**Hand-over after the visit: steel tool box for service trucks**

The customer runs a fleet of service trucks and wants a steel tool box with a lift-up lid over a main compartment, and two drawers below. It stays bolted to an open truck tray in rain, road spray and vibration. We expect 1,500 a year.

- **Space:** the bay is 920 mm long and 510 mm deep, with the lid open and the carrying handles in use. Shut height is 530 mm at most. The drawers open over the tray's edge.
- **Fixing:** the tray has M10 bolt points at 460 x 300 mm, centred in the bay. The bolts must be out of reach when the box is locked.
- **Mass:** 55 kg empty at most. Two people carry it empty; four may lift it full.
- **Contents:** 35 kg in the main compartment and 15 kg in each drawer. A 550 mm torque wrench must lie flat in a drawer. Small tools should lift out together and go to the job.
- **Drawers:** at least 250 mm of opening.
- **Lid:** opens 75 degrees or more and stays up by itself in a 50 km/h wind. No more than 50 N at its front edge to open or shut it.
- **Weather:** rain stays out of the main compartment. The drawers need only be sheltered from water running down the front.
- **Security:** one padlock with a 10 mm shackle secures everything. Locked, the lid and drawers withstand a 400 N pull, and the drawers move 3 mm at most.
- **Colour:** white, like the fleet.

The maker is a general metal fabricator: cutting, folding, pressing, tube and wire bending, machining, welding and coating. Castings, mouldings, extrusions and catalogue hardware come from suppliers.

---

## What the bay and the loads fix

The carrying handles swing out 63 mm from each end. A 700 mm body therefore needs 826 mm and leaves 47 mm a side for knuckles. A 780 mm body would leave 7 mm.

A drawer weighs about 7.7 kg, so each pair of slides carries 15 + 7.7 = 22.7 kg. Full, the box weighs 49 + 35 + 30 = 114 kg, or 114 x 9.81 / 4 = 280 N per handle.

The stack, from the underside: lower drawer pan 56 to 131 mm, rail 134 to 165, upper pan 168 to 243, floor of the well (the main compartment) at 278, ledge at 450, lid top at 474.

## Choices that shape the box

| Question | Taken | Weighed against | Why that loses |
|---|---|---|---|
| Drawers | One above the other, 633 mm clear inside | Side by side | Half of a 640 mm opening can't take a 550 mm wrench |
| Slides | Under the pans | Beside the pans | Two 10 mm slides would come off the pan's width; the space behind the rail is free |
| Lid support | Two gas struts | A stay set by hand | It doesn't hold until someone sets it |
| Locking | One pin through both drawers, trapped by the lid | A lock on each drawer | Three locks where one is asked for |
| Main sheet | 1.52 mm | 2 mm | 3.6 m² x 0.48 x 7.85 = 13.6 kg more, so about 63 kg |

## Keeping rain out of the well

A 30 mm ledge runs round the top. On it stands a 16 mm high rim of flat bar, with a push-on seal. Water leaves over the ledge, below the sealing line. The seal's bulb stands 9.6 mm above the rim, and the shut lid squeezes it by 3.0 mm, or 31%. At the front the hasp gives back 1.2 mm, which leaves about 20%.

The front panel ends in a drip lip, 4 mm above the upper drawer front. Each drawer front flares out at its foot and sheds water ahead of what is below. The drawers have no gasket.

## A lid that stays up

With the lid shut, the struts' line passes only 1 mm from the hinge axis, so they barely lift. Opening takes about 4.8 x 9.81 x 206 / 412 = 24 N. At 85 degrees the lever is 73.5 mm and the struts, fully extended, are the stop. Their moment is 2 x 100 x 0.0735 = 14.7 N·m. A 50 km/h wind gives 0.6 x 13.9² x 0.29 x 1.2 x 0.205 = 8.3 N·m.

## One padlock for three openings

The hasp drops over a staple, whose loop leaves 15 mm in front of the flap for the shackle. Inside, a 9.5 mm pin hangs in a guide tube and passes through a tongue in each drawer and the rail between them. The shut lid lets it rise 5.7 mm, while it reaches 24 mm below the lower tongue.

The lock holes are 11.5 mm, so a locked drawer moves 11.5 - 9.5 = 2.0 mm, about 2.5 in a lot. Holes of 12.5 mm would line up more easily, but let it move 3.0 mm, up to about 3.5 in a lot. Whether the pin still drops through guide, rail and two drawers must be tried.

The lower drawer loads the pin 28 mm below the rail: 400 x 27.9 / 84.8 = 132 MPa, against a yield of 235 for S235. The rail then sees about 500 N. Its 54 mm flange runs on behind the end panels' returns to the end walls, and bends at about 500 x 697 / 4 / 780 = 112 MPa, where DC01 yields at 140 or more.

A 400 N pull on the lid bends the staple's leg most: 400 x 2.9 / 11.9 = 97 MPa, again in S235.

One drawer handle may take the whole pull. A 25 kg type holds only 245 N, so the drawers have a 50 kg type with an 8 mm bail: 50 x 9.81 = 490 N.

The mounting bolts lie under the lower drawer, which comes out when its slide catches are pressed.

## Pieces and processes at 1,500 a year

This volume suits laser, press brake and welding jigs; a press tool for each panel would stand idle most of the year.

| Pieces | Material | Process | What it asks of the shape |
|---|---|---|---|
| End, front and back panels, floors | DC01, 1.52 | Laser, brake, MIG weld | Separate panels, so the brake can reach; mitred ledges |
| Rail, runners, channels, hangers, tray ledges | DC01, 1.52 | Laser, brake, weld | Tabs and slots place the runners; a jig places the hangers |
| Lid, drawer pans, trays | DC01, 1.52 | Laser, brake, corners welded | Corner reliefs and 0.2 mm seams; pans and trays have a hole to hang by |
| Drawer fronts, dividers | DC01, 1.52 | Laser, one bend | Fronts share the pans' hole pattern |
| Strut mounts and brackets | DC01, 3.04 | Laser, brake | Room for a stud nut |
| Hasp, its leaf, staple plate, keepers | DC01, 2.28 | Laser; bent or curled as needed | Play on the hasp's pin for the coat |
| Rim, staple | S235 flat bar | Bent, welded | Rim joint at the rear |
| Guide and sleeves | S235 tube | Sawn, deburred | Plain ends |
| Lock pin | S235 rod | Chamfered, bent, zinc plated | Inside radius about one diameter |
| Nameplate, drawer label, wear pad, seal guards | Stainless, 0.76 | Laser, which also marks the label's words; pad and guards bent | Flat faces for tape |

The steel shell, lid and drawers get 70 µm of white powder.

## Bought in

Gas struts with 10 mm ball ends, 380 mm ball slides rated 30 kg a pair, a stainless continuous hinge, sprung handles, the EPDM seal, nuts, blind rivets and the hasp's pin. Rivets that open into the well, and those of the hasp, have closed ends against rain; their grip ranges must be confirmed with the supplier.

## Order of assembly

1. Weld the strut mounts to the ends and the channels to the floors.
2. Join ends, floors and rail. Weld the rail's flange to the end walls while front and back are still off.
3. Add runners, pin guide, back, front and rim, then the lid on its hinge.
4. Powder coat shell and lid as one, with the hinge masked.
5. Rivet on staple, hasp, carrying handles and the slides' fixed tracks.
6. Build the drawers on the bench and push them in until the catches click.
7. Fit ball studs, seal, trim and struts, then the pin and the two lift-out trays.

## Verdict against the brief

| Target | Verdict |
|---|---|
| Bay 920 x 510, height 530 | Met: 826 with handles out, about 455 with lid open (under 480 with the hasp thrown back), 474 high |
| M10 at 460 x 300, out of reach | Met: heads under the locked lower drawer |
| 55 kg empty | Met: 49 kg |
| Carrying, empty and full | Handles met: 280 N on a 490 N rating; end walls to be tested |
| 35 kg in the well | To be tested; first local yield is estimated near 490 N, against 343 N |
| 15 kg a drawer | Met on slide rating: 22.7 of 30 kg |
| 550 mm wrench; 250 mm opening | Met: 633 and 280 mm |
| Small tools lift out | Met: two trays |
| Lid 75 degrees, 50 km/h | Met: 85 degrees; 14.7 against 8.3 N·m |
| Lid force 50 N | Met to open: 24 N, and to press the lid onto its seal: 0.06 x 1975 / 2 - 24 = 35 N. Not yet shown for the start of closing: 36 N, about 43 N with estimated strut friction, but 36 x 323 / 293 + 7 = 47 N at 50 °C. Friction to be measured on hot struts, and weaker ones chosen if the closing force passes 50 N |
| Rain, spray and vibration | To be tested. Jolts may reach 490 / 343 = 1.4 g, gravity included, before the well's floor yields, and 30 / 22.7 = 1.3 g within the slides' rating; the buyer must say what the trucks give, and floor channels and slides be sized to it |
| One padlock, 10 mm shackle | Missed if the pin is left out, as the lid shuts without it; met with the pin in place |
| 400 N pull | Pin, rail and staple met by calculation; a drawer handle pulled alone met on its 490 N rating; that pull, the keepers and prying at a lid corner to be tested |
| Locked drawers move 3 mm | Met by calculation: 2.0 nominal, about 2.5 in a lot; the pin's drop through the holes to be tried |
| White | Met in white powder; the fleet's exact shade is still to be had from the buyer |

Two points stay open:

- At the end of the tolerances the seal's squeeze at the front may fall to about 11%. The rain test must be run at that squeeze; if water gets in, the staple plate must be made in versions with higher and lower rivet holes, so that one can be picked to suit each lid; slots could slip under a pull on the lid.
- Unbolted, the box can tip with both drawers out and loaded at the front: 30 x 0.25 + 15.4 x 0.1 = 9 kg·m against 33.6 x 0.2 = 6.7 kg·m from the empty body. A label on the upper drawer's front says to open only one at a time until the box is bolted down: 15 x 0.25 + 7.7 x 0.1 = 4.5 kg·m. It helps only those who heed it, so the drawers need an interlock that lets out one at a time, which isn't drawn yet.

This must change before release, and is not in the model that follows yet:

- The lid also shuts with the pin left out, so the user must remember it. On the road only the slides' detents then hold a loaded drawer: the lid needs a stop that only the seated pin clears. Still to be worked out are a catch that the pin's bend pushes aside as it seats, the spring that brings it back, and room for both between guide, trays and lid.

design.py (build123d, millimetres) builds the pieces and their assembly, and ends with product, the parts list, where each made piece names the folder of its shop programs. Its other words: bodies: what moves as one, the first standing still; joins: how the copies of a body hold; joints: a tree, each at 0 in the pose drawn; after: joints that move first; loose: taken away before the rest moves; stops: copies that meet at the end of a range; loops: pins that close a linkage; order: each copy with the way it comes from, and how far; show: about six seconds of the product at work; bends: pressed aside as the other moves; carries: the load of its use; yearly: how many are made in a year; spec: the ratings, loads, sizes and flows of such a product; turn: leaves its place by turning. Part 1 of 2:

FILE: design.py
"""Steel tool box: a well under a flat lid on gas struts, two trays, two drawers and drop handles."""
from math import cos, hypot, radians, sin, tan

from build123d import *


# Sheet and rivets
T, BEND_R = 1.52, 1.5  # 16 gauge, and its inside radius
BEND = T + BEND_R
HASP_T, BRACKET_T = 2.28, 3.04
RIVET_D, RIVET_HEAD, RIVET_HOLE = 4.8, (9.5, 1.4), 5.1  # the hole is 4.95 once coated
RIVET_L = {"Front": 8, "Track": 8, "Member": 8, "Keeper": 10, "Pull": 10, "Hasp": 10, "Carry": 8}  # to suit their grips
SEAM, RELIEF = 0.2, BEND + 0.5  # at the corners of a folded box, before they are welded
HANG_HOLE, HANG_EDGE, PAN_HANG_Y = 5, 10, 26  # pans and trays hang by these holes in the coating line

# Shell: centred on x and y
LENGTH, DEPTH, HEIGHT = 700, 405, 450
FRONT, BACK = -DEPTH / 2, DEPTH / 2
RETURN = 30  # returns of the ends, and the ledge round the top
OPENING = LENGTH - 2 * RETURN
LIP_Z, LIP, LIP_ANGLE = 266, 14, 45
WELL_Z, FLOOR_FLANGE = 278, 20
BOLT_HOLE, BOLT_PITCH = 11, (460, 300)  # M10 mounting bolts, reached with the drawers unclipped
CHANNEL_W, CHANNEL_H, WELL_CHANNEL_X = 40, 20, 115
RIM_T, RIM_H, RIM_R, RIM_INSET, RIM_GAP = 2, 15.875, 16, 26, 0.5  # flat bar under the seal
RIM_SIZE = (LENGTH - 2 * RIM_INSET, DEPTH - 2 * RIM_INSET)
SEAL_W, SEAL_R, SEAL_FOOT, SEAL_TOP = 8, 3.5, 2.5, 25.5  # tall enough for the lid to squeeze its sponge bulb by a third
RIB_PITCH, GROOVE_W, GROOVE_DEEP = 5, 3, 0.3  # the seal's steel carrier shows through as ribs
NAME_SIZE, NAME_AT, TRIM_T = (158, 56), (256, 406), 0.76
LABEL_SIZE, LABEL_AT = (80, 44), (72.5, 37)  # on the upper drawer, from its origin
PAD_AT, PAD_L, PAD_W, PAD_H, PAD_HEM = (329, -141), 52, 18, 4.5, 8
GUARD_AT, GUARD_L, GUARD_H, GUARD_FOOT = (329.5, 182), 26, 20, 12

# Drawers: a drawer's origin is the middle of its pan's lower front edge
PAN_W, PAN_L, PAN_H, PAN_PLAY = OPENING - 4, 390, 75, 3
DRAWER_Z, DRAWER_OUT, TRAVEL = (168, 56), (108, 230), 280
FACE_W, FACE_TOP, FACE_CREASE, FACE_R, FLARE, FLARE_ANGLE = 670, 83, -5, 12, 21, 30
RIVET_ROWS, FACE_RIVET_X, KEEPER_RIVET_X, PULL_X = (17, 52), 298, 19.5, 169
DIVIDER_H, DIVIDER_FOOT, DIVIDER_Y, BAY = 46, 14, 205, 160

# Ball slides stand under the pans: the origin is the middle of the face that lies on the runner
SLIDE_L, SLIDE_H, SLIDE_W, SLIDE_T, SLIDE_PITCH = 380, 27, 10, 1.2, 330
MEMBER_H, RACE_D, RACE_AT = 16, 5, (-5.5, 10)
SLIDE_X, SLIDE_Y, SLIDE_Z = 285, FRONT + T + PAN_L / 2, -15.5  # z from the pan's underside
RUNNER_H, RUNNER_FLANGE, TAB_H, TAB_PLAY = 24, 14, 12, 0.2
HANGER_FOOT, RAIL_FLANGE = 18, 54

# Drawer lock: the pin drops through both drawers, and the shut lid keeps it down
PIN_D, PIN_L, PIN_R, PIN_ARM, PIN_CHAMFER, PIN_HOLE = 9.525, 380, 15, 45, 3, 11.5
PIN_X, PIN_Y, PIN_Z, PIN_REST_Y = -13, FRONT + 39, 462, -105
KEEPER_W, KEEPER_H, KEEPER_T = 58, 55, 2.28
TONGUE_Z, TONGUE_L, TONGUE_W, TONGUE_NECK = 52, 50, 50, 20
GUIDE_D, GUIDE_WALL, GUIDE_L, GUIDE_TOP = 14.287, 1.5, 200, PIN_Z - PIN_R + 4  # the pin's bend sits in its mouth
SLEEVE_D, SLEEVE_WALL, SLEEVE_L = 15.875, 1.2, 47.5

TRAY_W, TRAY_L, TRAY_H, TRAY_FLANGE = 190, 310, 54, 15
TRAY_X, TRAY_LEAN = (-125, 100), 47
LEDGE_L, LEDGE_W, LEDGE_FLANGE, LEDGE_STOP, LEDGE_Z = 540, 42.5, 13, 8, 438

# Lid: its origin is on the hinge's axis
LID_L, LID_D, LID_H, LID_RETURN, LID_GAP, LID_OPEN = 710, 409, 22, 12, 2, 85
LID_HOLE, LID_HOLE_AT = 4, (8.5, 16)  # drains, from the rear corners
HINGE_L, HINGE_LEAF, HINGE_T, HINGE_PIN, KNUCKLES = 650, 20, 1.5, 4, 13
HINGE_R = HINGE_PIN / 2 + HINGE_T
HINGE_AT = (0, BACK + HINGE_R, HEIGHT + LID_GAP / 2)
LID_TOP = LID_GAP / 2 + LID_H

# Hasp and staple
HASP_W, HASP_L, HASP_REST = 48, 69, 73
HASP_TIP, HASP_TIP_ANGLE, HASP_STEP = 16, 70, 4
HASP_PIN, HASP_BORE, HASP_CURL, HASP_MIDDLE = 5, 5.4, 290, 23
HASP_R = HASP_BORE / 2 + HASP_T
HASP_AT = (0, -HINGE_R - LID_D - HASP_R, -2)
SLOT_W, SLOT_L, SLOT_Z = 13, 38, -41  # its lower end passes 1.2 under the staple, and then holds the lid on the seal
LEAF_H, LEAF_RIVET_Z = 24, 15
STAPLE_PLATE, STAPLE_PITCH, STAPLE_Z = (55, 60), 32, 405
STAPLE_W, STAPLE_T, STAPLE_EDGE, STAPLE_R, STAPLE_LEG = 7.938, 3, 1.2, 12.5, 8

# Gas struts: 18 tube, 8 rod, M6 ends, sockets for 10 mm balls on M8 studs
STRUT_X, TUBE_D, TUBE_END, ROD_D, SOCKET_L, STROKE = 305, 18, 152, 8, 20, 90
BALL_D, BALL_OUT, STUD_D, STUD_L, STUD_HOLE, STUD_HEX = 10, 13, 8, 14, 8.5, 13
END_D, END_L, CLIP_D = 6, 7, 1.2
LID_BALL, BODY_BALL = (-75, -3), (-55.5, 438)
EAR_W, EAR_FOOT, EAR_TIP = 30, 27, 12
MOUNT_W, MOUNT_H = 46, 20

# Handles, bought as units: the origin is on the wall behind the bail's pivot, and they face -y
BAIL_PLAY = 0.25
CARRY_Y, CARRY_Z, CARRY_T, CARRY_ROD, CARRY_R = 133, 392, 2, 8, 10
CARRY_W, CARRY_TOP, CARRY_BOTTOM, CARRY_ARCH, CARRY_NECK = 88, 29, -38, 9, 58
CARRY_WAIST, CARRY_EAR, EAR_H = -18, 18, 17
CARRY_RIVETS = [(-31, 26), (31, 26), (-35, -26), (35, -26)]
CARRY_BAIL = [(8, 0), (34, 0), (55, -24), (55, -53)]  # corners of one half
PULL_Z, PULL_T, PULL_ROD, PULL_R = 37, 2, 8, 8
PULL_W, PULL_TOP, PULL_BOTTOM, PULL_NECK, PULL_BEAD = 96, 23, -34, 74, 8
PULL_RIVETS = [(-41, 15), (41, 15), (-30, -22), (30, -22)]
PULL_BAIL = [(16, 0), (45, 0), (45, -41)]

SIDES = (-1, 1)
UP = (Align.CENTER, Align.CENTER, Align.MIN)
KEEPER_RIVETS = [(s * KEEPER_RIVET_X, z) for s in SIDES for z in RIVET_ROWS]
FACE_RIVETS = [(s * FACE_RIVET_X, z) for s in SIDES for z in RIVET_ROWS]
PULL_HOLES = [(s * PULL_X + x, PULL_Z + z) for s in SIDES for x, z in PULL_RIVETS]
STAPLE_RIVETS = [(s * STAPLE_PITCH / 2, STAPLE_Z + k * STAPLE_PITCH / 2) for s in SIDES for k in SIDES]
LEAF_RIVETS = [(s * STAPLE_PITCH / 2, LEAF_RIVET_Z) for s in SIDES]
SLIDE_RIVETS = [(s * SLIDE_PITCH / 2, 0) for s in SIDES]
PIN_PATH = [(0, -PIN_L), (0, 0), (PIN_ARM, 0)]
PAN_PIN = (PIN_X, PIN_Y - FRONT - T)
CARRY_OUT, PULL_OUT = CARRY_T + BAIL_PLAY + CARRY_ROD / 2, PULL_T + BAIL_PLAY + PULL_ROD / 2  # the pivots

LID = Location(HINGE_AT, (-LID_OPEN, 0, 0))
TOP_BALL = (LID * Pos(0, *LID_BALL)).position
STRUT_L = hypot(TOP_BALL.Y - BODY_BALL[0], TOP_BALL.Z - BODY_BALL[1])
STRUT_WAY = (Vector(0, *BODY_BALL) - TOP_BALL) / STRUT_L


def folded(plane, points, width, t=T, r=BEND_R):
    """A bent strip, centred on the plane. The points are the corners of one face; the metal lies to their left."""
    near = [Vector(point) for point in points]
    lefts = [(b - a).normalized().rotate(Axis.Z, 90) for a, b in zip(near, near[1:])]
    far = [p + (a + b) * t / (1 + a.dot(b)) for p, a, b in zip(near, lefts[:1] + lefts, lefts + lefts[-1:])]
    with BuildPart() as strip:
        with BuildSketch(plane):
            Polygon(*near, *reversed(far), align=None)
            for p, q, a, b in zip(near[1:], far[1:], lefts, lefts[1:]):
                for corner, radius in zip((q, p) if a.cross(b).Z > 0 else (p, q), (r, r + t)):
                    fillet(vertices().sort_by_distance(corner)[0], radius)
        extrude(amount=width / 2, both=True)
    return strip.part


def holes(plane, points, d, reach=LENGTH):
    """Cuts round holes square to the plane, as far as reach to both sides."""
    with BuildSketch(plane, mode=Mode.PRIVATE) as pattern:
        with Locations(*points):
            Circle(d / 2)
    extrude(pattern.sketch, amount=reach, both=True, mode=Mode.SUBTRACT)


def tips(part, axis, end, t=T):
    """The edges across the sheet at the far end of a flange, for rounding its corners."""
    across = part.edges().filter_by(GeomType.LINE).filter_by(lambda e: abs(e.length - t) < 1e-4)
    return across.group_by(axis)[end]


def mitres():
    """The two wedges in plan that belong to the ledges of the ends."""
    with BuildPart() as wedges:
        with BuildSketch(Plane.XY.offset(HEIGHT - BEND)):
            Polygon((LENGTH / 2, FRONT), (LENGTH / 2, BACK), (LENGTH / 2 - BACK, 0), align=None)
            mirror(about=Plane.YZ)
        extrude(amount=BEND)
    return wedges.part


def runner_slots(plane, levels, notch=False):
    """Cuts the slots that place the runners' tabs, and beside them the notches that the slides come out through."""
    with BuildSketch(plane, mode=Mode.PRIVATE) as slots:
        with Locations(*[(SLIDE_X, z + SLIDE_Z) for z in levels]):
            with Locations((T / 2, 0)):
                Rectangle(T + TAB_PLAY, TAB_H + TAB_PLAY)
            if notch:
                with Locations((0, -MEMBER_H / 2 - PAN_PLAY)):
                    Rectangle(SLIDE_W + HANGER_FOOT + PAN_PLAY, SLIDE_H, align=(Align.MAX, Align.MIN))
        mirror(about=Plane.YZ)
    extrude(slots.sketch, amount=2 * T, both=True, mode=Mode.SUBTRACT)


def pan(width, length, height, closed=False):
    """A box folded up from one blank, with a relief and a seam at each corner."""
    with BuildPart() as box:
        for mode, wall in (Mode.ADD, 0), (Mode.SUBTRACT, T):
            with BuildPart(Pos(Z=wall), mode=mode) as block:
                Box(width - 2 * wall, length - 2 * wall, height - 2 * wall * closed, align=UP)
                levels = block.edges().group_by(Axis.Z)
                fillet(levels[0] + levels[-1] if closed else levels[0], BEND - wall)
        with Locations(*[(0, 0, z) for z in (0, height)[:1 + closed]]), GridLocations(width, length, 2, 2):
            Box(2 * RELIEF, 2 * RELIEF, 2 * RELIEF, mode=Mode.SUBTRACT)
        with GridLocations(width, length - 2 * T - SEAM, 2, 2):
            Box(2 * BEND, SEAM, height, align=UP, mode=Mode.SUBTRACT)
    return box.part


def make_end_panel():
    x, y = LENGTH / 2, BACK - T
    with BuildPart() as panel:
        add(folded(Plane.XZ, [(x, 0), (x, HEIGHT), (x - RETURN, HEIGHT)], 2 * (y - BEND)))
        with BuildPart(mode=Mode.INTERSECT):
            Box(LENGTH, DEPTH, HEIGHT - BEND, align=UP)
            add(mitres())
        add(folded(Plane.XY.offset((HEIGHT - BEND) / 2), [(x - RETURN, -y), (x, -y), (x, y), (x - RETURN, y)], HEIGHT - BEND))
        holes(Plane.YZ, [(s * CARRY_Y + u, CARRY_Z + z) for s in SIDES for u, z in CARRY_RIVETS], RIVET_HOLE)
    return panel.part


def make_front_panel():
    lip = (FRONT - LIP * sin(radians(LIP_ANGLE)), LIP_Z - LIP * cos(radians(LIP_ANGLE)))
    with BuildPart() as panel:
        add(folded(Plane.YZ, [(FRONT + RETURN, HEIGHT), (FRONT, HEIGHT), (FRONT, LIP_Z), lip], LENGTH - 2 * BEND))
        add(mitres(), mode=Mode.SUBTRACT)
        fillet(tips(panel, Axis.Z, 0), 8)
        holes(Plane.XZ, STAPLE_RIVETS, RIVET_HOLE)
    return panel.part


def make_back_panel():
    with BuildPart() as panel:
        add(folded(Plane.YZ, [(BACK, 0), (BACK, HEIGHT), (BACK - RETURN, HEIGHT)], LENGTH - 2 * BEND))
        add(mitres(), mode=Mode.SUBTRACT)
        runner_slots(Plane.XZ.offset(-BACK), DRAWER_Z)
    return panel.part


def floor(front_flange):
    """A floor with its flanges up: the front one lies flush between the returns."""
    x, y = LENGTH / 2 - T, BACK - T
    with BuildPart() as sheet:
        add(folded(Plane.XZ, [(-x, FLOOR_FLANGE), (-x, 0), (x, 0), (x, FLOOR_FLANGE)], 2 * (y - BEND)))
        add(folded(Plane.YZ, [(-y, front_flange), (-y, 0), (y, 0), (y, FLOOR_FLANGE)], OPENING))
        with GridLocations(x - BEND + OPENING / 2 + T, 2 * (y - BEND) + BEND_R, 2, 2):  # the corners reach the returns, to be welded
            Box(x - BEND - OPENING / 2 - T, BEND_R, T, align=UP)
    return sheet.part


def make_bottom():
    with BuildPart() as bottom:
        add(floor(DRAWER_Z[1] - PAN_PLAY))
        runner_slots(Plane.XZ.offset(BACK - T), DRAWER_Z[1:], notch=True)
        holes(Plane.XY, GridLocations(*BOLT_PITCH, 2, 2).local_locations, BOLT_HOLE)
    return bottom.part


def make_well_floor():
    with BuildPart() as well:
        with Locations(Location((0, 0, WELL_Z), (0, 180, 0))):
            add(floor(WELL_Z - DRAWER_Z[0] - PAN_H - PAN_PLAY))
        holes(Plane.XY, [(PIN_X, PIN_Y)], GUIDE_D + TAB_PLAY)
    return well.part


def make_floor_channel():
    """Stiffens both floors; on the bottom it takes the washers of the mounting bolts."""
    x = CHANNEL_W / 2
    with BuildPart() as channel:
        add(folded(Plane.XZ, [(-x, CHANNEL_H), (-x, 0), (x, 0), (x, CHANNEL_H)], DEPTH - 2 * (T + BEND)))
        holes(Plane.XY, [(0, s * BOLT_PITCH[1] / 2) for s in SIDES], BOLT_HOLE)
    return channel.part


def make_rail():
    """The angle between the drawers. Its flange backs the lock pin, and runs on behind the returns to be welded to the end walls."""
    low, high, y = DRAWER_Z[1] + PAN_H + PAN_PLAY, DRAWER_Z[0] - PAN_PLAY, FRONT + T
    with BuildPart() as rail:
        add(folded(Plane.YZ, [(y, high), (y, low), (y + RAIL_FLANGE, low)], OPENING))
        with Locations((0, y + RAIL_FLANGE, low)):
            Box(LENGTH - 2 * T, RAIL_FLANGE - BEND - T, T, align=(Align.CENTER, Align.MAX, Align.MIN))
        runner_slots(Plane.XZ.offset(-y), DRAWER_Z[:1], notch=True)
        holes(Plane.XY, [(PIN_X, PIN_Y)], PIN_HOLE)
    return rail.part


def make_runner():
    """A channel that carries a slide. Its shoulders bear on rail or sill, and its rear tab takes up what the shell's depth strays."""
    x, half, front, back = SLIDE_X, RUNNER_H / 2, FRONT + 2 * T, BACK - T - 0.6
    with BuildPart() as runner:
        with Locations((0, (front + back) / 2)):
            add(folded(Plane.XZ, [(x + RUNNER_FLANGE, half), (x, half), (x, -half), (x + RUNNER_FLANGE, -half)], back - front))
        with Locations((x + T / 2, T / 2)):
            Box(T, DEPTH - T, TAB_H)
        holes(Plane.YZ, [(SLIDE_Y + y, z) for y, z in SLIDE_RIVETS], RIVET_HOLE)
    return runner.part


def make_slide_hanger():
    """An angle, spot welded under the pan in a jig, for the slide's moving member."""
    with BuildPart() as hanger:
        add(folded(Plane.XZ, [(-SLIDE_W, -MEMBER_H / 2), (-SLIDE_W, -SLIDE_Z), (-SLIDE_W - HANGER_FOOT, -SLIDE_Z)], SLIDE_L))
        holes(Plane.YZ, SLIDE_RIVETS, RIVET_HOLE)
    return hanger.part


def make_slide_track():
    """The slide's fixed member."""
    with BuildPart() as track:
        with BuildSketch(Plane.XZ):
            Rectangle(SLIDE_W - 1.5, SLIDE_H, align=(Align.MAX, Align.CENTER))
            with Locations((-SLIDE_T, 0)):
                Rectangle(SLIDE_W, SLIDE_H - 2 * SLIDE_T, align=(Align.MAX, Align.CENTER), mode=Mode.SUBTRACT)
            with Locations(*[(RACE_AT[0], s * RACE_AT[1]) for s in SIDES]):
                Circle(RACE_D / 2)
        extrude(amount=SLIDE_L / 2, both=True)
        holes(Plane.YZ, SLIDE_RIVETS, RIVET_HOLE)
    return track.part


def make_slide_member():
    with BuildPart() as member:
        with BuildSketch(Plane.XZ):
            with Locations((-SLIDE_W, 0)):
                Rectangle(SLIDE_W - 2.5, MEMBER_H, align=(Align.MIN, Align.CENTER))
            with Locations((SLIDE_T - SLIDE_W, 0)):
                Rectangle(SLIDE_W, MEMBER_H - RACE_D, align=(Align.MIN, Align.CENTER), mode=Mode.SUBTRACT)
            with Locations(*[(RACE_AT[0], s * RACE_AT[1]) for s in SIDES]):
                Circle(RACE_D / 2 + 0.05, mode=Mode.SUBTRACT)
        extrude(amount=SLIDE_L / 2, both=True)
        holes(Plane.YZ, SLIDE_RIVETS, RIVET_HOLE)
    return member.part


def make_rim():
    with BuildPart() as rim:
        with BuildSketch():
            RectangleRounded(RIM_SIZE[0] + RIM_T, RIM_SIZE[1] + RIM_T, RIM_R + RIM_T / 2)
            offset(amount=-RIM_T, mode=Mode.SUBTRACT)
            with Locations((0, RIM_SIZE[1] / 2)):
                Rectangle(RIM_GAP, 2 * RIM_T, mode=Mode.SUBTRACT)  # butt welded
        extrude(amount=RIM_H)
    return rim.part


def make_seal():
    with BuildSketch() as path:
        RectangleRounded(*RIM_SIZE, RIM_R)
    with BuildPart() as seal:
        with BuildSketch(Plane.XZ):
            with Locations((RIM_SIZE[0] / 2, SEAL_FOOT)):
                Rectangle(SEAL_W, SEAL_TOP - SEAL_FOOT, align=(Align.CENTER, Align.MIN))
                Rectangle(RIM_T, RIM_H - SEAL_FOOT, align=(Align.CENTER, Align.MIN), mode=Mode.SUBTRACT)
            fillet(vertices().group_by(Axis.Y)[-1], SEAL_R)
            with Locations((RIM_SIZE[0] / 2, SEAL_TOP - SEAL_W / 2)):
                Circle(SEAL_W / 2 - 1.5, mode=Mode.SUBTRACT)  # hollow bulb
        sweep(path=path.wire())
        with BuildSketch():
            for turn, (along, across) in (0, RIM_SIZE), (90, RIM_SIZE[::-1]):
                with Locations(Rot(Z=turn)), GridLocations(RIB_PITCH, across + SEAL_W, (along - 2 * RIM_R) // RIB_PITCH, 2):
                    Polygon((-GROOVE_W / 2, 0), (0, -GROOVE_DEEP), (GROOVE_W / 2, 0), (0, GROOVE_DEEP))
        extrude(amount=SEAL_TOP - SEAL_W / 2, mode=Mode.SUBTRACT)
    return seal.part


def make_tray_ledge():
    """Its ends are turned up, to keep the trays from the struts and the lid's brackets."""
    x, y, low, high = LEDGE_L / 2, FRONT + T, LEDGE_Z - T, LEDGE_Z + LEDGE_STOP
    with BuildPart() as ledge:
        add(folded(Plane.YZ, [(y + LEDGE_W, LEDGE_Z), (y, LEDGE_Z), (y, LEDGE_Z - LEDGE_FLANGE)], LEDGE_L - 2 * (BEND + T)))
        with Locations((0, y + (LEDGE_W + BEND) / 2)):
            add(folded(Plane.XZ, [(-x, high), (-x, low), (x, low), (x, high)], LEDGE_W - BEND))
        fillet(tips(ledge, Axis.Z, -1), 3)
        with BuildSketch():
            with Locations((PIN_X, PIN_Y + GUIDE_D)):
                SlotCenterToCenter(2 * GUIDE_D, GUIDE_D + TAB_PLAY, rotation=90)  # holds the pin's guide
        extrude(amount=HEIGHT, mode=Mode.SUBTRACT)
    return ledge.part


def pipe(d, wall, length):
    with BuildPart() as piece:
        Cylinder(d / 2, length, align=UP)
        Hole(d / 2 - wall)
    return piece.part


def make_pin_guide():
    """Leads the lock pin down through the well."""
    return pipe(GUIDE_D, GUIDE_WALL, GUIDE_L)


def make_pin_sleeve():
    """Stands under the keeper's tongue, and keeps the drawer's contents out of the lock pin's way."""
    return pipe(SLEEVE_D, SLEEVE_WALL, SLEEVE_L)


def rod(points, d, r):
    """Round rod, bent in the XZ plane at the corners between its ends."""
    with BuildPart() as bar:
        with BuildLine(Plane.XZ) as path:
            FilletPolyline(*points, radius=r)
        with BuildSketch(Plane(path.line @ 0, z_dir=path.line % 0)):
            Circle(d / 2)
        sweep()
    return bar.part


def make_lock_pin():
    with BuildPart() as pin:
        add(rod(PIN_PATH, PIN_D, PIN_R))
        for axis, end in (Axis.Z, 0), (Axis.X, -1):
            chamfer(pin.faces().sort_by(axis)[end].edges(), PIN_CHAMFER)
    return pin.part


def make_drawer_pan():
    with BuildPart() as drawer:
        with Locations((0, PAN_L / 2)):
            add(pan(PAN_W, PAN_L, PAN_H))
        holes(Plane.XZ, FACE_RIVETS + KEEPER_RIVETS + PULL_HOLES, RIVET_HOLE, T)
        holes(Plane.YZ, [(PAN_HANG_Y, PAN_H - HANG_EDGE)], HANG_HOLE)
        holes(Plane.XY, [PAN_PIN], PIN_HOLE)
    return drawer.part

def make_drawer_front():
    tip = (-T - FLARE * sin(radians(FLARE_ANGLE)), FACE_CREASE - FLARE * cos(radians(FLARE_ANGLE)))
    with BuildPart() as face:
        add(folded(Plane.YZ, [(-T, FACE_TOP), (-T, FACE_CREASE), tip], FACE_W))
        fillet(tips(face, Axis.Z, 0) + tips(face, Axis.Z, -1), FACE_R)
        holes(Plane.XZ, FACE_RIVETS + KEEPER_RIVETS + PULL_HOLES, RIVET_HOLE)
    return face.part

def make_keeper():
    """A plate behind the drawer's four middle rivets, with a tongue for the lock pin."""
    with BuildPart() as keeper:
        with BuildSketch(Plane.XZ.offset(-T)):
            with Locations((0, sum(RIVET_ROWS) / 2)):
                RectangleRounded(KEEPER_W, KEEPER_H, 4)
            with Locations((0, TONGUE_Z - 3 * KEEPER_T)):
                Rectangle(TONGUE_NECK + 2 * KEEPER_T + 0.5, KEEPER_H, align=(Align.CENTER, Align.MIN), mode=Mode.SUBTRACT)
        extrude(amount=-KEEPER_T)
        add(folded(Plane.YZ, [(T + TONGUE_L, TONGUE_Z), (T, TONGUE_Z), (T, TONGUE_Z / 2)], TONGUE_NECK, KEEPER_T, KEEPER_T))
        with BuildSketch(Plane.XY.offset(TONGUE_Z)):
            with Locations((0, T + TONGUE_L)):
                RectangleRounded(TONGUE_W, TONGUE_L / 2, 4, align=(Align.CENTER, Align.MAX))
        extrude(amount=-KEEPER_T)
        holes(Plane.XZ, KEEPER_RIVETS, RIVET_HOLE, T + KEEPER_T)
        holes(Plane.XY, [PAN_PIN], PIN_HOLE)
    return keeper.part


def divider(length):
    return folded(Plane.YZ, [(0, DIVIDER_H), (0, 0), (DIVIDER_FOOT, 0)], length)


def make_long_divider():
    return divider(PAN_W - 2 * BEND)


def make_short_divider():
    with BuildPart() as wall:
        add(divider(DIVIDER_Y - 2 * BEND))
        with Locations((PAN_PIN[1] - DIVIDER_Y / 2 - BEND, 0)):
            Box(SLEEVE_D + 4, 2 * DIVIDER_FOOT, 2 * BEND, mode=Mode.SUBTRACT)  # the foot clears the pin's sleeve
    return wall.part


def make_tray():
    with BuildPart() as tray:
        add(pan(TRAY_W, TRAY_L, TRAY_H))
        with Locations((0, 0, TRAY_H - BEND)), GridLocations(0, TRAY_L, 1, 2):
            Box(TRAY_W, 2 * T, BEND, align=UP, mode=Mode.SUBTRACT)
        y = TRAY_L / 2 - T
        flange = folded(Plane.YZ, [(y + T + TRAY_FLANGE, TRAY_H), (y, TRAY_H), (y, TRAY_H / 2)], TRAY_W)
        with PolarLocations(0, 2):
            add(flange)
        fillet(tips(tray, Axis.Y, 0) + tips(tray, Axis.Y, -1), 4)
        holes(Plane.YZ, [(TRAY_L / 2 - HANG_EDGE, TRAY_H - HANG_EDGE)], HANG_HOLE)
    return tray.part


def make_lid():
    with BuildPart() as lid:
        with Locations((0, -HINGE_R - LID_D / 2, LID_GAP / 2)):
            add(pan(LID_L, LID_D, LID_H, closed=True))
            Box(LID_L - 2 * LID_RETURN, LID_D - 2 * LID_RETURN, 2 * T, mode=Mode.SUBTRACT)
            with Locations(*[Location((s * LID_L / 2, k * LID_D / 2), 45 * s * k) for s in SIDES for k in SIDES]):
                Box(4 * LID_RETURN, 0.5, 2 * T, mode=Mode.SUBTRACT)  # mitres
            # Where the punch can't reach under the return edges, top and skirt stay flat and meet edge to edge in a welded seam
            with Locations((0, 0, LID_H)), GridLocations(LID_L, LID_D, 2, 2):
                Box(2 * BEND, 2 * LID_RETURN + 1, 2 * BEND, mode=Mode.SUBTRACT)
            lip, length = BEND_R - SEAM, LID_RETURN - RELIEF
            for wide, high, x, z in (lip, T, BEND - lip / 2, T / 2), (T, lip, T / 2, BEND - lip / 2):
                with Locations((0, 0, LID_H - z)), GridLocations(LID_L - 2 * x, LID_D - LID_RETURN - RELIEF, 2, 2):
                    Box(wide, length, high)
        holes(Plane.XY, [(s * (LID_L / 2 - LID_HOLE_AT[0]), -HINGE_R - LID_HOLE_AT[1]) for s in SIDES], LID_HOLE, BEND)
        holes(Plane.XZ.offset(HINGE_R + LID_D), [(x, HASP_AT[2] + z) for x, z in LEAF_RIVETS], RIVET_HOLE, T)
    return lid.part


def make_hinge_leaf(way):
    """A leaf of the continuous hinge: -1 the body's, with the pin, 1 the lid's."""
    pitch = HINGE_L / KNUCKLES
    with BuildPart() as leaf:
        with BuildSketch(Plane.YZ):
            Circle(HINGE_R)
            with Locations((-HINGE_R + HINGE_T / 2, way * HINGE_LEAF / 2)):
                Rectangle(HINGE_T, HINGE_LEAF)
        extrude(amount=HINGE_L / 2, both=True)
        with GridLocations(2 * pitch, 0, KNUCKLES // 2 + (way > 0), 1):
            Box(pitch + 0.4, 2 * HINGE_R + 1, 2 * HINGE_R + 1, mode=Mode.SUBTRACT)
        Cylinder(HINGE_PIN / 2 + 0.1 * (way > 0), HINGE_L, rotation=(0, 90, 0), mode=Mode.SUBTRACT if way > 0 else Mode.ADD)
    return leaf.part


def knuckle():
    """The curl round the hasp's pin, for a flap that hangs on its +y side."""
    with BuildPart() as curl:
        with BuildSketch():
            with Locations((0, HASP_R - HASP_T / 2)):
                Rectangle(HASP_W, HASP_T)
        revolve(axis=Axis.X, revolution_arc=HASP_CURL)
    return curl.part


def make_hasp():
    y = HASP_R - HASP_T
    tip = (y - HASP_TIP * sin(radians(HASP_TIP_ANGLE)), -HASP_L - HASP_TIP * cos(radians(HASP_TIP_ANGLE)))
    with BuildPart() as hasp:
        add(folded(Plane.YZ, [(y, 0), (y, -HASP_L), tip], HASP_W, HASP_T, HASP_T))
        with Locations(Location((0, *tip), (-HASP_TIP_ANGLE, 0, 0))), GridLocations(HASP_W, 0, 2, 1):
            Box(2 * HASP_STEP, HASP_TIP, HASP_TIP, mode=Mode.SUBTRACT)  # the tip's end is narrower than the flap
        add(knuckle())
        Box(HASP_MIDDLE + 0.8, 2 * HASP_R + 3, 2 * HASP_R + 3, mode=Mode.SUBTRACT)
        with BuildSketch(Plane.XZ):
            with Locations((0, SLOT_Z)):
                SlotOverall(SLOT_L, SLOT_W, rotation=90)
        extrude(amount=-HASP_R, mode=Mode.SUBTRACT)
    return hasp.part


def make_hasp_leaf():
    with BuildPart() as leaf:
        add(knuckle())
        mirror(about=Plane.XY, mode=Mode.REPLACE)
        with BuildSketch(Plane.XZ.offset(-HASP_R)):
            Rectangle(HASP_W, LEAF_H, align=(Align.CENTER, Align.MIN))
            fillet(vertices().group_by(Axis.Y)[-1], 3)
        extrude(amount=HASP_T)
        with GridLocations(HASP_MIDDLE + HASP_W, 0, 2, 1):
            Box(HASP_W, 2 * HASP_R + 2, 2 * HASP_R + 2, mode=Mode.SUBTRACT)
        holes(Plane.XZ, LEAF_RIVETS, RIVET_HOLE)
    return leaf.part


def make_staple_plate():
    with BuildPart() as plate:
        with BuildSketch(Plane.XZ):
            RectangleRounded(*STAPLE_PLATE, 2)
        extrude(amount=HASP_T)
        holes(Plane.XZ, [(x, z - STAPLE_Z) for x, z in STAPLE_RIVETS], RIVET_HOLE)
    return plate.part


def make_staple():
    """Round-edged flat bar; it takes a padlock's shackle of 10 mm."""
    with BuildPart() as staple:
        with BuildLine(Plane.YZ):
            Line((0, STAPLE_R), (-STAPLE_LEG, STAPLE_R))
            ThreePointArc((-STAPLE_LEG, STAPLE_R), (-STAPLE_LEG - STAPLE_R, 0), (-STAPLE_LEG, -STAPLE_R))
            Line((-STAPLE_LEG, -STAPLE_R), (0, -STAPLE_R))
        with BuildSketch(Plane.XZ):
            with Locations((0, STAPLE_R)):
                RectangleRounded(STAPLE_W, STAPLE_T, STAPLE_EDGE)
        sweep()
    return staple.part


def make_lid_bracket():
    """Its origin is on the stud's shoulder; the foot lies toward +x."""
    top = LID_TOP - T - LID_BALL[1]
    with BuildPart() as bracket:
        add(folded(Plane.XZ, [(EAR_FOOT - BRACKET_T, top), (-BRACKET_T, top), (-BRACKET_T, -EAR_TIP)], EAR_W, BRACKET_T, BRACKET_T))
        fillet(tips(bracket, Axis.Z, 0, BRACKET_T), 10)
        holes(Plane.YZ, [(0, 0)], STUD_HOLE)
    return bracket.part


def make_strut_mount():
    x, y = LENGTH / 2 - T - STRUT_X - BALL_OUT, MOUNT_W / 2
    with BuildPart() as mount:
        add(folded(Plane.XY, [(x, y), (0, y), (0, -y), (x, -y)], MOUNT_H, BRACKET_T, BRACKET_T))
        fillet(tips(mount, Axis.X, -1, BRACKET_T), BEND_R)  # clears the bend under the ledge
        holes(Plane.YZ, [(0, 0)], STUD_HOLE)
    return mount.part


def handle_plate(outline, rivets, rod_d, t, neck, width, top):
    """A pressed plate with a raised channel, width long and top high. The bail turns in its neck and stops under its ends."""
    r = rod_d / 2 + BAIL_PLAY
    with BuildPart() as plate:
        extrude(outline, amount=t, dir=(0, -1, 0))
        with BuildSketch(Plane.YZ):
            with Locations((0, -r - t)):
                Rectangle(2 * (r + t), r + t + top, align=(Align.MAX, Align.MIN))
            fillet(vertices().group_by(Axis.X)[0], r + t / 2)
        extrude(amount=width / 2, both=True)
        with Locations(*[(s * (neck + width) / 2, -t, r) for s in SIDES]):
            Box(width, width, width, align=(Align.CENTER, Align.MAX, Align.MAX), mode=Mode.SUBTRACT)
        holes(Plane.YZ, [(-t - r, 0)], 2 * r, neck / 2)
        holes(Plane.XZ, rivets, RIVET_HOLE)
    return plate.part


def make_pull_plate():
    with BuildSketch(Plane.XZ) as outline:
        with Locations((0, -PULL_ROD)):
            Rectangle(PULL_W, PULL_TOP + PULL_ROD, align=(Align.CENTER, Align.MIN))
        with Locations((0, PULL_BOTTOM)):
            Rectangle(PULL_NECK, PULL_TOP - PULL_BOTTOM, align=(Align.CENTER, Align.MIN))
        fillet(vertices().group_by(Axis.Y)[0] + vertices().group_by(Axis.Y)[-1], 8)
    return handle_plate(outline.sketch, PULL_RIVETS, PULL_ROD, PULL_T, PULL_NECK, PULL_W, PULL_BEAD)


def make_carry_plate():
    t, x, neck, roof = CARRY_T, CARRY_W / 2, CARRY_NECK / 2, CARRY_ROD / 2 + BAIL_PLAY
    with BuildSketch(Plane.XZ) as outline:
        with BuildLine():
            Polyline((x, CARRY_TOP), (x, roof), (neck, roof), (neck, -roof - 2 * t), (x, CARRY_WAIST), (x, CARRY_BOTTOM))
            mirror(about=Plane.YZ)
            for z in CARRY_TOP, CARRY_BOTTOM:
                SagittaArc((-x, z), (x, z), CARRY_ARCH)
        make_face()
        fillet(vertices().group_by(Axis.Y)[0] + vertices().group_by(Axis.Y)[-1], 5)
    with BuildPart() as plate:
        with BuildSketch(Plane.XZ.offset(t)):  # the ears are drawn up from the plate, each with a web at its outer edge
            for mode, wall in (Mode.ADD, 0), (Mode.SUBTRACT, t):
                with Locations((0, roof + wall)):
                    RectangleRounded(CARRY_W - 2 * wall, CARRY_W, 3 * t - wall, align=(Align.CENTER, Align.MIN), mode=mode)
        extrude(amount=CARRY_EAR)
        with BuildSketch(Plane.YZ):
            Polygon((0, roof), (0, roof + EAR_H + t), (-CARRY_EAR, roof + 2 * t), (-CARRY_EAR, roof), align=None)
        extrude(amount=x, both=True, mode=Mode.INTERSECT)
        with Locations((0, -CARRY_EAR, roof)):
            Box(CARRY_NECK, 2 * CARRY_EAR, 2 * CARRY_EAR, mode=Mode.SUBTRACT)
        add(handle_plate(outline.sketch, CARRY_RIVETS, CARRY_ROD, t, CARRY_NECK, CARRY_NECK, roof + t))
    return plate.part


def bail_path(half):
    return half + [(-x, z) for x, z in reversed(half)]


def make_pull_bail():
    return rod(bail_path(PULL_BAIL), PULL_ROD, PULL_R)


def make_carry_bail():
    return rod(bail_path(CARRY_BAIL), CARRY_ROD, CARRY_R)


def make_nameplate():
    with BuildPart() as plate:
        with BuildSketch(Plane.XZ):
            RectangleRounded(*NAME_SIZE, 4)
        extrude(amount=TRIM_T)
    return plate.part


def make_label():
    """Warns against opening both drawers before the box is bolted down."""
    with BuildPart() as label:
        with BuildSketch(Plane.XZ):
            RectangleRounded(*LABEL_SIZE, 4)
        extrude(amount=TRIM_T)
    return label.part


def make_wear_pad():
    """Lies on the ledge under the lid's corner, with its inner edge turned over."""
    with BuildPart() as pad:
        add(folded(Plane.XZ, [(PAD_HEM, PAD_H), (0, PAD_H), (0, 0), (PAD_W, 0)], PAD_L, TRIM_T, TRIM_T))
        fillet(tips(pad, Axis.X, -1, TRIM_T) + tips(pad, Axis.Z, -1, TRIM_T), 2)
    return pad.part


def make_seal_guard():
    """Wraps a rear corner of the seal."""
    t = TRIM_T
    with BuildPart() as guard:
        with Locations((0, 0, GUARD_H / 2 + 2 * t)):
            add(folded(Plane.XY, [(-GUARD_L, 0), (0, 0), (0, -GUARD_L)], GUARD_H - 4 * t, t, t))
        with Locations((0, -GUARD_L / 2 - 2 * t)):
            add(folded(Plane.XZ, [(0, GUARD_H), (0, 0), (GUARD_FOOT, 0)], GUARD_L - 4 * t, t, t))
        fillet(tips(guard, Axis.X, -1, t) + tips(guard, Axis.Z, -1, t), 2)
    return guard.part


def turned(*profile):
    """A bought round part, from its corners (radius, z)."""
    with BuildPart() as part:
        with BuildSketch(Plane.XZ):
            Polygon(*profile, align=None)
        revolve()
    return part.part


def make_strut_tube():
    """Along z from the upper ball; the piston stops on the rod's guide."""
    r, a, b = TUBE_D / 2, SOCKET_L, TUBE_END
    return turned((0, a - END_L), (END_D / 2, a - END_L), (END_D / 2, a), (r - 2, a), (r, a + 2), (r, b - 16), (r - 0.8, b - 14), (r, b - 12), (r, b - 2), (r - 2, b),
                  (ROD_D / 2 + 0.05, b), (ROD_D / 2 + 0.05, b - 20), (r - 1.5, b - 20), (r - 1.5, a + 4), (0, a + 4))


def make_strut_rod():
    r, a, b = TUBE_D / 2 - 1.55, TUBE_END - 20, STRUT_L - SOCKET_L
    return turned((0, a - 8), (r, a - 8), (r, a), (ROD_D / 2, a), (ROD_D / 2, b), (END_D / 2, b), (END_D / 2, b + END_L), (0, b + END_L))


def make_socket():
    """Opens toward -x."""
    with BuildPart() as socket:
        Cylinder(7.5, 14, rotation=(0, 90, 0))
        fillet(edges().sort_by(Axis.X)[-1], 1.5)
        with Locations((0, 0, 4)):
            Cylinder(5, SOCKET_L - 4, align=UP)
        with BuildSketch():
            with Locations((-BALL_D / 2, 0)):
                SlotCenterToCenter(BALL_D, BALL_D + 0.1)
            split(bisect_by=Plane.XZ)
        revolve(axis=Axis.X, mode=Mode.SUBTRACT)
        with Locations((0, 0, SOCKET_L)):
            Hole(END_D / 2, END_L + 1)
        add(make_clip(CLIP_D - 0.04), mode=Mode.SUBTRACT)
    return socket.part


def make_clip(wire=CLIP_D):
    """The socket's wire clip: its legs pass behind the ball."""
    with BuildPart() as clip:
        with Locations(Location((-4.3, 0, 0), (0, 0, 90))):
            add(rod([(-3.7, 3), (-3.7, -8.5), (3.7, -8.5), (3.7, 3)], wire, 2))
    return clip.part


def make_ball_stud():
    with BuildPart() as stud:
        with BuildSketch():
            RegularPolygon(STUD_HEX / 2, 6, major_radius=False)
        extrude(amount=4)
        Cylinder(3, BALL_OUT, align=UP)
        with Locations((0, 0, BALL_OUT)):
            Sphere(BALL_D / 2)
        with Locations((0, 0, -STUD_L)):
            Cylinder(STUD_D / 2, STUD_L, align=UP)
    return stud.part


def make_rivet(grip, length):
    """A blind rivet as set."""
    r, brim, crown = RIVET_D / 2, (RIVET_HEAD[0] / 2, 0), (RIVET_D / 4, RIVET_HEAD[1])
    with BuildPart() as rivet:
        with BuildSketch(Plane.XZ):
            with BuildLine():
                Polyline(crown, (r / 2, -1), (0, -1), (0, 1 - length), (r, 1 - length), (r + 1, -grip - 1.5), (r + 1, -grip), (r, -grip), (r, 0), brim)
                RadiusArc(brim, crown, -8)
            make_face()
        revolve()
    return rivet.part


def make_nut():
    with BuildPart() as nut:
        with BuildSketch():
            RegularPolygon(STUD_HEX / 2, 6, major_radius=False)
        extrude(amount=6.8)
        Cylinder(6, 9.2, align=UP)
        Hole(STUD_D / 2)
    return nut.part


def make_hasp_pin():
    r = HASP_PIN / 2
    with BuildPart() as pin:
        with BuildSketch(Plane.XZ):
            with BuildLine():
                Polyline((0, 3), (0, -HASP_W / 2), (r, -HASP_W / 2), (r, 0), (4.4, 0))
                RadiusArc((4.4, 0), (0, 3), -4.8)
            make_face()
        revolve()
        mirror(about=Plane.XY.offset(-HASP_W / 2))
    return pin.part


def tray_place(x):
    lean = radians(TRAY_LEAN)
    along, up = Vector(0, cos(lean), sin(lean)), Vector(0, -sin(lean), cos(lean))
    touch = Vector(x, (RIM_SIZE[1] - SEAL_W) / 2 + SEAL_R, HEIGHT + SEAL_TOP - SEAL_R) + up * SEAL_R
    down = (touch.Z + BEND * up.Z - WELL_Z - BEND) / along.Z
    return Location(touch + along * (TRAY_L / 2 - BEND - down), (TRAY_LEAN, 0, 0))


def rivets(place, points, out):
    """Places of rivets whose heads bear out in front of the place's XZ plane."""
    return [place * Location((x, -out, z), (90, 0, 0)) for x, z in points]


CHANNELS = [Pos(s * BOLT_PITCH[0] / 2, 0, T) for s in SIDES] + [Location((s * WELL_CHANNEL_X, 0, WELL_Z - T), (0, 180, 0)) for s in SIDES]
DRAWERS = [Pos(0, FRONT + T - out, z) for z, out in zip(DRAWER_Z, DRAWER_OUT)]
PULLS = [drawer * Pos(s * PULL_X, -T, PULL_Z) for drawer in DRAWERS for s in SIDES]
CARRIES = [Location((s * LENGTH / 2, k * CARRY_Y, CARRY_Z), (0, 0, s * 90)) for s in SIDES for k in SIDES]
TRACKS = [Location((s * SLIDE_X, SLIDE_Y, z + SLIDE_Z), (0, 0, 90 - s * 90)) for z in DRAWER_Z for s in SIDES]
MEMBERS = [Pos(Y=-DRAWER_OUT[n // 2]) * track for n, track in enumerate(TRACKS)]
GUARDS = [Location((s * GUARD_AT[0], GUARD_AT[1], HEIGHT), (0, 0, 45 - s * 45)) for s in (1, -1)]
PIN_FALL = PIN_Z - WELL_Z - PIN_D / 2
PIN = Location(Plane((PIN_X + PIN_FALL, PIN_REST_Y, PIN_Z - PIN_FALL), (0, -1, 0), (1, 0, 0)))
PIN_PIVOT = (PIN.position + (PIN_X, PIN_Y, PIN_Z)) / 2
TRAYS = [tray_place(x) for x in TRAY_X]
TRAY_SHIFT = Vector(TRAY_X[0], 0, LEDGE_Z + T - TRAY_H) - TRAYS[0].position
TRAY_PIVOT = TRAYS[0].position + (TRAY_SHIFT + TRAY_SHIFT.cross(Vector(1, 0, 0)) / tan(radians(TRAY_LEAN / 2))) / 2
HASP = LID * Pos(HASP_AT)
STRUTS = [Location(Plane(TOP_BALL + (s * STRUT_X, 0, 0), (s, 0, 0), STRUT_WAY)) for s in SIDES]
SOCKETS = [place for strut in STRUTS for place in (strut, strut * Location((0, 0, STRUT_L), (0, 180, 0)))]
STUDS = [socket * Location((-BALL_OUT, 0, 0), (0, 90, 0)) for socket in SOCKETS]

if __name__ == "__main__":
    end, runner, ledge, drawer_pan, face, keeper = make_end_panel(), make_runner(), make_tray_ledge(), make_drawer_pan(), make_drawer_front(), make_keeper()
    long_divider, short_divider, tray, mount, bracket = make_long_divider(), make_short_divider(), make_tray(), make_strut_mount(), make_lid_bracket()
    pull_plate, pull_bail, carry_plate, carry_bail = make_pull_plate(), make_pull_bail(), make_carry_plate(), make_carry_bail()
    tube, strut_rod, socket, stud, nut = make_strut_tube(), make_strut_rod(), make_socket(), make_ball_stud(), make_nut()
    channel, clip, guard, sleeve = make_floor_channel(), make_clip(), make_seal_guard(), make_pin_sleeve()
    track, member, hanger = make_slide_track(), make_slide_member(), make_slide_hanger()

    grips = {"Front": 2 * T, "Track": T + SLIDE_T, "Member": T + SLIDE_T, "Keeper": 2 * T + KEEPER_T, "Pull": 2 * T + PULL_T, "Hasp": T + HASP_T, "Carry": T + CARRY_T}
    rivet = {kind: make_rivet(grip, RIVET_L[kind]) for kind, grip in grips.items()}
    assembly = Compound(children=[
        *[Rot(Z=turn) * end for turn in (180, 0)],  # End panel
        Location() * make_front_panel(),  # Front panel-1
        Location() * make_back_panel(),  # Back panel-1
        Location() * make_bottom(),  # Bottom-1
        Location() * make_well_floor(),  # Well floor-1
        *[place * channel for place in CHANNELS],  # Floor channel
        Location() * make_rail(),  # Rail-1

        *[Location((0, 0, z + SLIDE_Z), (0, turn, 0)) * runner for z in DRAWER_Z for turn in (180, 0)],  # Runner
        *[Rot(Z=turn) * ledge for turn in (0, 180)],  # Tray ledge
        Pos(PIN_X, PIN_Y, GUIDE_TOP - GUIDE_L) * make_pin_guide(),  # Pin guide-1
        Pos(Z=HEIGHT) * make_rim(),  # Rim-1
        Pos(Z=HEIGHT) * make_seal(),  # Seal-1
        *[Location((s * (STRUT_X + BALL_OUT), *BODY_BALL), (0, 0, 90 - s * 90)) * mount for s in SIDES],  # Strut mount
        Pos(0, FRONT, STAPLE_Z) * make_staple_plate(),  # Staple plate-1
        Pos(0, FRONT - HASP_T, STAPLE_Z) * make_staple(),  # Staple-1
        Pos(NAME_AT[0], FRONT, NAME_AT[1]) * make_nameplate(),  # Nameplate-1
        DRAWERS[0] * Pos(LABEL_AT[0], -T, LABEL_AT[1]) * make_label(),  # Label-1
        Pos(*PAD_AT, HEIGHT) * make_wear_pad(),  # Wear pad-1
        *[place * guard for place in GUARDS],  # Seal guard
        *[place * carry_plate for place in CARRIES],  # Carry plate
        *[place * Pos(Y=-CARRY_OUT) * carry_bail for place in CARRIES],  # Carry bail
        *[at * rivet["Carry"] for place in CARRIES for at in rivets(place, CARRY_RIVETS, CARRY_T)],  # Carry rivet
        Pos(HINGE_AT) * make_hinge_leaf(-1),  # Body hinge leaf-1
        LID * make_hinge_leaf(1),  # Lid hinge leaf-1
        LID * make_lid(),  # Lid-1
        *[LID * Location((s * (STRUT_X - BALL_OUT), *LID_BALL), (0, 0, 90 - s * 90)) * bracket for s in SIDES],  # Lid bracket
        HASP * make_hasp_leaf(),  # Hasp leaf-1
        HASP * Rot(X=HASP_REST) * make_hasp(),  # Hasp-1
        HASP * Location((HASP_W / 2, 0, 0), (0, 90, 0)) * make_hasp_pin(),  # Hasp pin-1
        *[at * rivet["Hasp"] for at in rivets(Pos(Y=FRONT), STAPLE_RIVETS, HASP_T) + rivets(HASP, LEAF_RIVETS, -HASP_BORE / 2)],  # Hasp rivet
        *[place * tube for place in STRUTS],  # Strut tube
        *[place * strut_rod for place in STRUTS],  # Strut rod
        *[place * socket for place in SOCKETS],  # Ball socket
        *[place * clip for place in SOCKETS],  # Socket clip
        *[place * stud for place in STUDS],  # Ball stud
        *[place * Location((0, 0, -BRACKET_T), (180, 0, 0)) * nut for place in STUDS],  # Stud nut
        *[place * drawer_pan for place in DRAWERS],  # Drawer pan
        *[place * face for place in DRAWERS],  # Drawer front
        *[place * keeper for place in DRAWERS],  # Keeper
        *[place * Pos(0, DIVIDER_Y, T) * long_divider for place in DRAWERS],  # Long divider
        *[DRAWERS[0] * Location((k * BAY + T / 2, DIVIDER_Y / 2 + BEND, T), (0, 0, 90)) * short_divider for k in (-1, 0, 1)],  # Short divider
        *[at * rivet["Front"] for place in DRAWERS for at in rivets(place, FACE_RIVETS, T)],  # Front rivet
        *[at * rivet["Keeper"] for place in DRAWERS for at in rivets(place, KEEPER_RIVETS, T)],  # Keeper rivet
        *[place * pull_plate for place in PULLS],  # Pull plate
        *[place * Pos(Y=-PULL_OUT) * pull_bail for place in PULLS],  # Pull bail
        *[at * rivet["Pull"] for place in PULLS for at in rivets(place, PULL_RIVETS, PULL_T)],  # Pull rivet
        *[place * Pos(*PAN_PIN, T) * sleeve for place in DRAWERS],  # Pin sleeve
        *[place * track for place in TRACKS],  # Slide track
        *[place * member for place in MEMBERS],  # Slide member
        *[place * hanger for place in MEMBERS],  # Slide hanger
        *[at * rivet["Track"] for place in TRACKS for at in rivets(place * Rot(Z=-90), SLIDE_RIVETS, SLIDE_T)],  # Track rivet
        *[at * rivet["Member"] for place in MEMBERS for at in rivets(place * Rot(Z=90), SLIDE_RIVETS, SLIDE_T - SLIDE_W)],  # Member rivet
        PIN * make_lock_pin(),  # Lock pin-1
        *[place * tray for place in TRAYS],  # Tray
    ])


def copies(piece, *numbers):
    return [f"{piece}-{n}" for n in numbers]


def four(piece, n):
    """The n-th set of four."""
    return copies(piece, *range(4 * n - 3, 4 * n + 1))


def two(piece, n):
    """The n-th pair."""
    return copies(piece, 2 * n - 1, 2 * n)


def made(names, material, finish):
    return {name: {"folder": name.lower().replace(" ", "_"), "material": material, "finish": finish} for name in names}


def put(names, way=None, travel=60, **more):
    return {"put": names if isinstance(names, list) else [names], **({"from": way, "travel": travel} if way else {}), **more}


def hinge(name, on, place, axis, span, **more):
    return {"name": name, "type": "hinge", "on": on, "moves": name, "at": place.position, "axis": axis, "range": span, **more}


def blind_rivet(kind, standard, finish):
    name = f"blind rivet {RIVET_D} x {RIVET_L[kind]}, {standard}, dome head"
    return {f"{kind} rivet": {"bought": name, "material": STAINLESS, "finish": finish, "set": True}}


def thread(d, pitch, start, end, male=True):
    return [{"male": male, "d": d, "pitch": pitch, "from": [0, 0, start], "to": [0, 0, end]}]


def drawer_steps(n):
    """Drawer n is built on the bench. It is coated once its dividers, sleeve and hangers are on, and then riveted."""
    ends = 2 * n - 1, 2 * n
    return [put(f"Drawer pan-{n}"), put(f"Pin sleeve-{n}", ABOVE, 90), put(f"Long divider-{n}", ABOVE, 90),
            *[put(f"Short divider-{k}", ABOVE, 90) for k in (1, 2, 3) if n == 1], put(two("Slide hanger", n), BELOW),
            put(f"Drawer front-{n}", AHEAD), put(four("Front rivet", n), AHEAD), put(f"Keeper-{n}", ABOVE, 90), put(four("Keeper rivet", n), AHEAD),
            *[put([f"Pull plate-{k}", f"Pull bail-{k}"], AHEAD) for k in ends], put(four("Pull rivet", ends[0]) + four("Pull rivet", ends[1]), AHEAD),
            *[step for k, way in zip(ends, (LEFT, RIGHT)) for step in (put(f"Slide member-{k}", way, 80), put(two("Member rivet", k), way, 80))]]


def drawer_body(n):
    ends = 2 * n - 1, 2 * n
    return [*(f"{piece}-{n}" for piece in ("Drawer pan", "Drawer front", "Keeper", "Long divider", "Pin sleeve")), *four("Front rivet", n), *four("Keeper rivet", n),
            *(copy for k in ends for copy in (f"Pull plate-{k}", f"Slide hanger-{k}", f"Slide member-{k}", *two("Member rivet", k), *four("Pull rivet", k)))]


LEFT, RIGHT, AHEAD, BEHIND, ABOVE, BELOW = (-1, 0, 0), (1, 0, 0), (0, -1, 0), (0, 1, 0), (0, 0, 1), (0, 0, -1)
INWARD = {1: RIGHT, 2: LEFT}
OUTWARD = {1: LEFT, 2: RIGHT}
LID_UP = Plane(LID).z_dir
LID_AHEAD = -Plane(LID).y_dir
WHITE, STAINLESS = "#e8ebec paint", "stainless steel 304"
OPEN_END, CLOSED_END = "ISO 15983", "ISO 16585 closed end"  # closed ends keep rain out of the well
HINGE = {"bought": "stainless continuous hinge 40 x 1.5 x 650, weld-on", "material": STAINLESS, "finish": STAINLESS}  # masked for coating
SLIDE = {"bought": f"ball slide {SLIDE_H} x {SLIDE_W} x {SLIDE_L}, {TRAVEL} travel, 30 kg a pair, with hold-in detent, buffers and release catch", "material": "mild steel S235", "finish": "zinc steel"}
CARRY = {"bought": "sprung chest handle, 110 bail, 50 kg, 90 degree stop", "material": STAINLESS, "finish": STAINLESS}
PULL = {"bought": "sprung case handle, 90 bail, 50 kg, 90 degree stop", "material": STAINLESS, "finish": STAINLESS}
STRUT = f"gas strut {TUBE_D}/{ROD_D}, 100 N, {STRUT_L:.0f} open, {STROKE} stroke"
TRAY_LIFT, PIN_LIFT, HASP_CLEAR, HASP_UP, BAIL_UP = 130, 410, 160, 265, 91
LIFTED = {f"tray {n}.slide": TRAY_LIFT for n in (1, 2)}
HUNG = {**{f"tray {n}.turn": TRAY_LEAN for n in (1, 2)}, **dict.fromkeys(LIFTED, 0)}
SHUT = {"upper drawer": -DRAWER_OUT[0], "lower drawer": -DRAWER_OUT[1]}
RIVETED = [
    (four("Hasp rivet", 1), "Staple plate-1", "Front panel-1"),
    (copies("Hasp rivet", 5, 6), "Hasp leaf-1", "Lid-1"),
    *[(four("Front rivet", n), f"Drawer front-{n}", f"Drawer pan-{n}") for n in (1, 2)],
    *[(four("Keeper rivet", n), f"Drawer front-{n}", f"Keeper-{n}") for n in (1, 2)],
    *[(four("Pull rivet", n), f"Pull plate-{n}", f"Drawer pan-{(n + 1) // 2}") for n in (1, 2, 3, 4)],
    *[(four("Carry rivet", n), f"Carry plate-{n}", f"End panel-{(n + 1) // 2}") for n in (1, 2, 3, 4)],
    *[(two("Track rivet", n), f"Slide track-{n}", f"Runner-{n}") for n in (1, 2, 3, 4)],
    *[(two("Member rivet", n), f"Slide member-{n}", f"Slide hanger-{n}") for n in (1, 2, 3, 4)],
]

product = {
    "name": "Steel tool box with two drawers",
    "yearly": 1500,
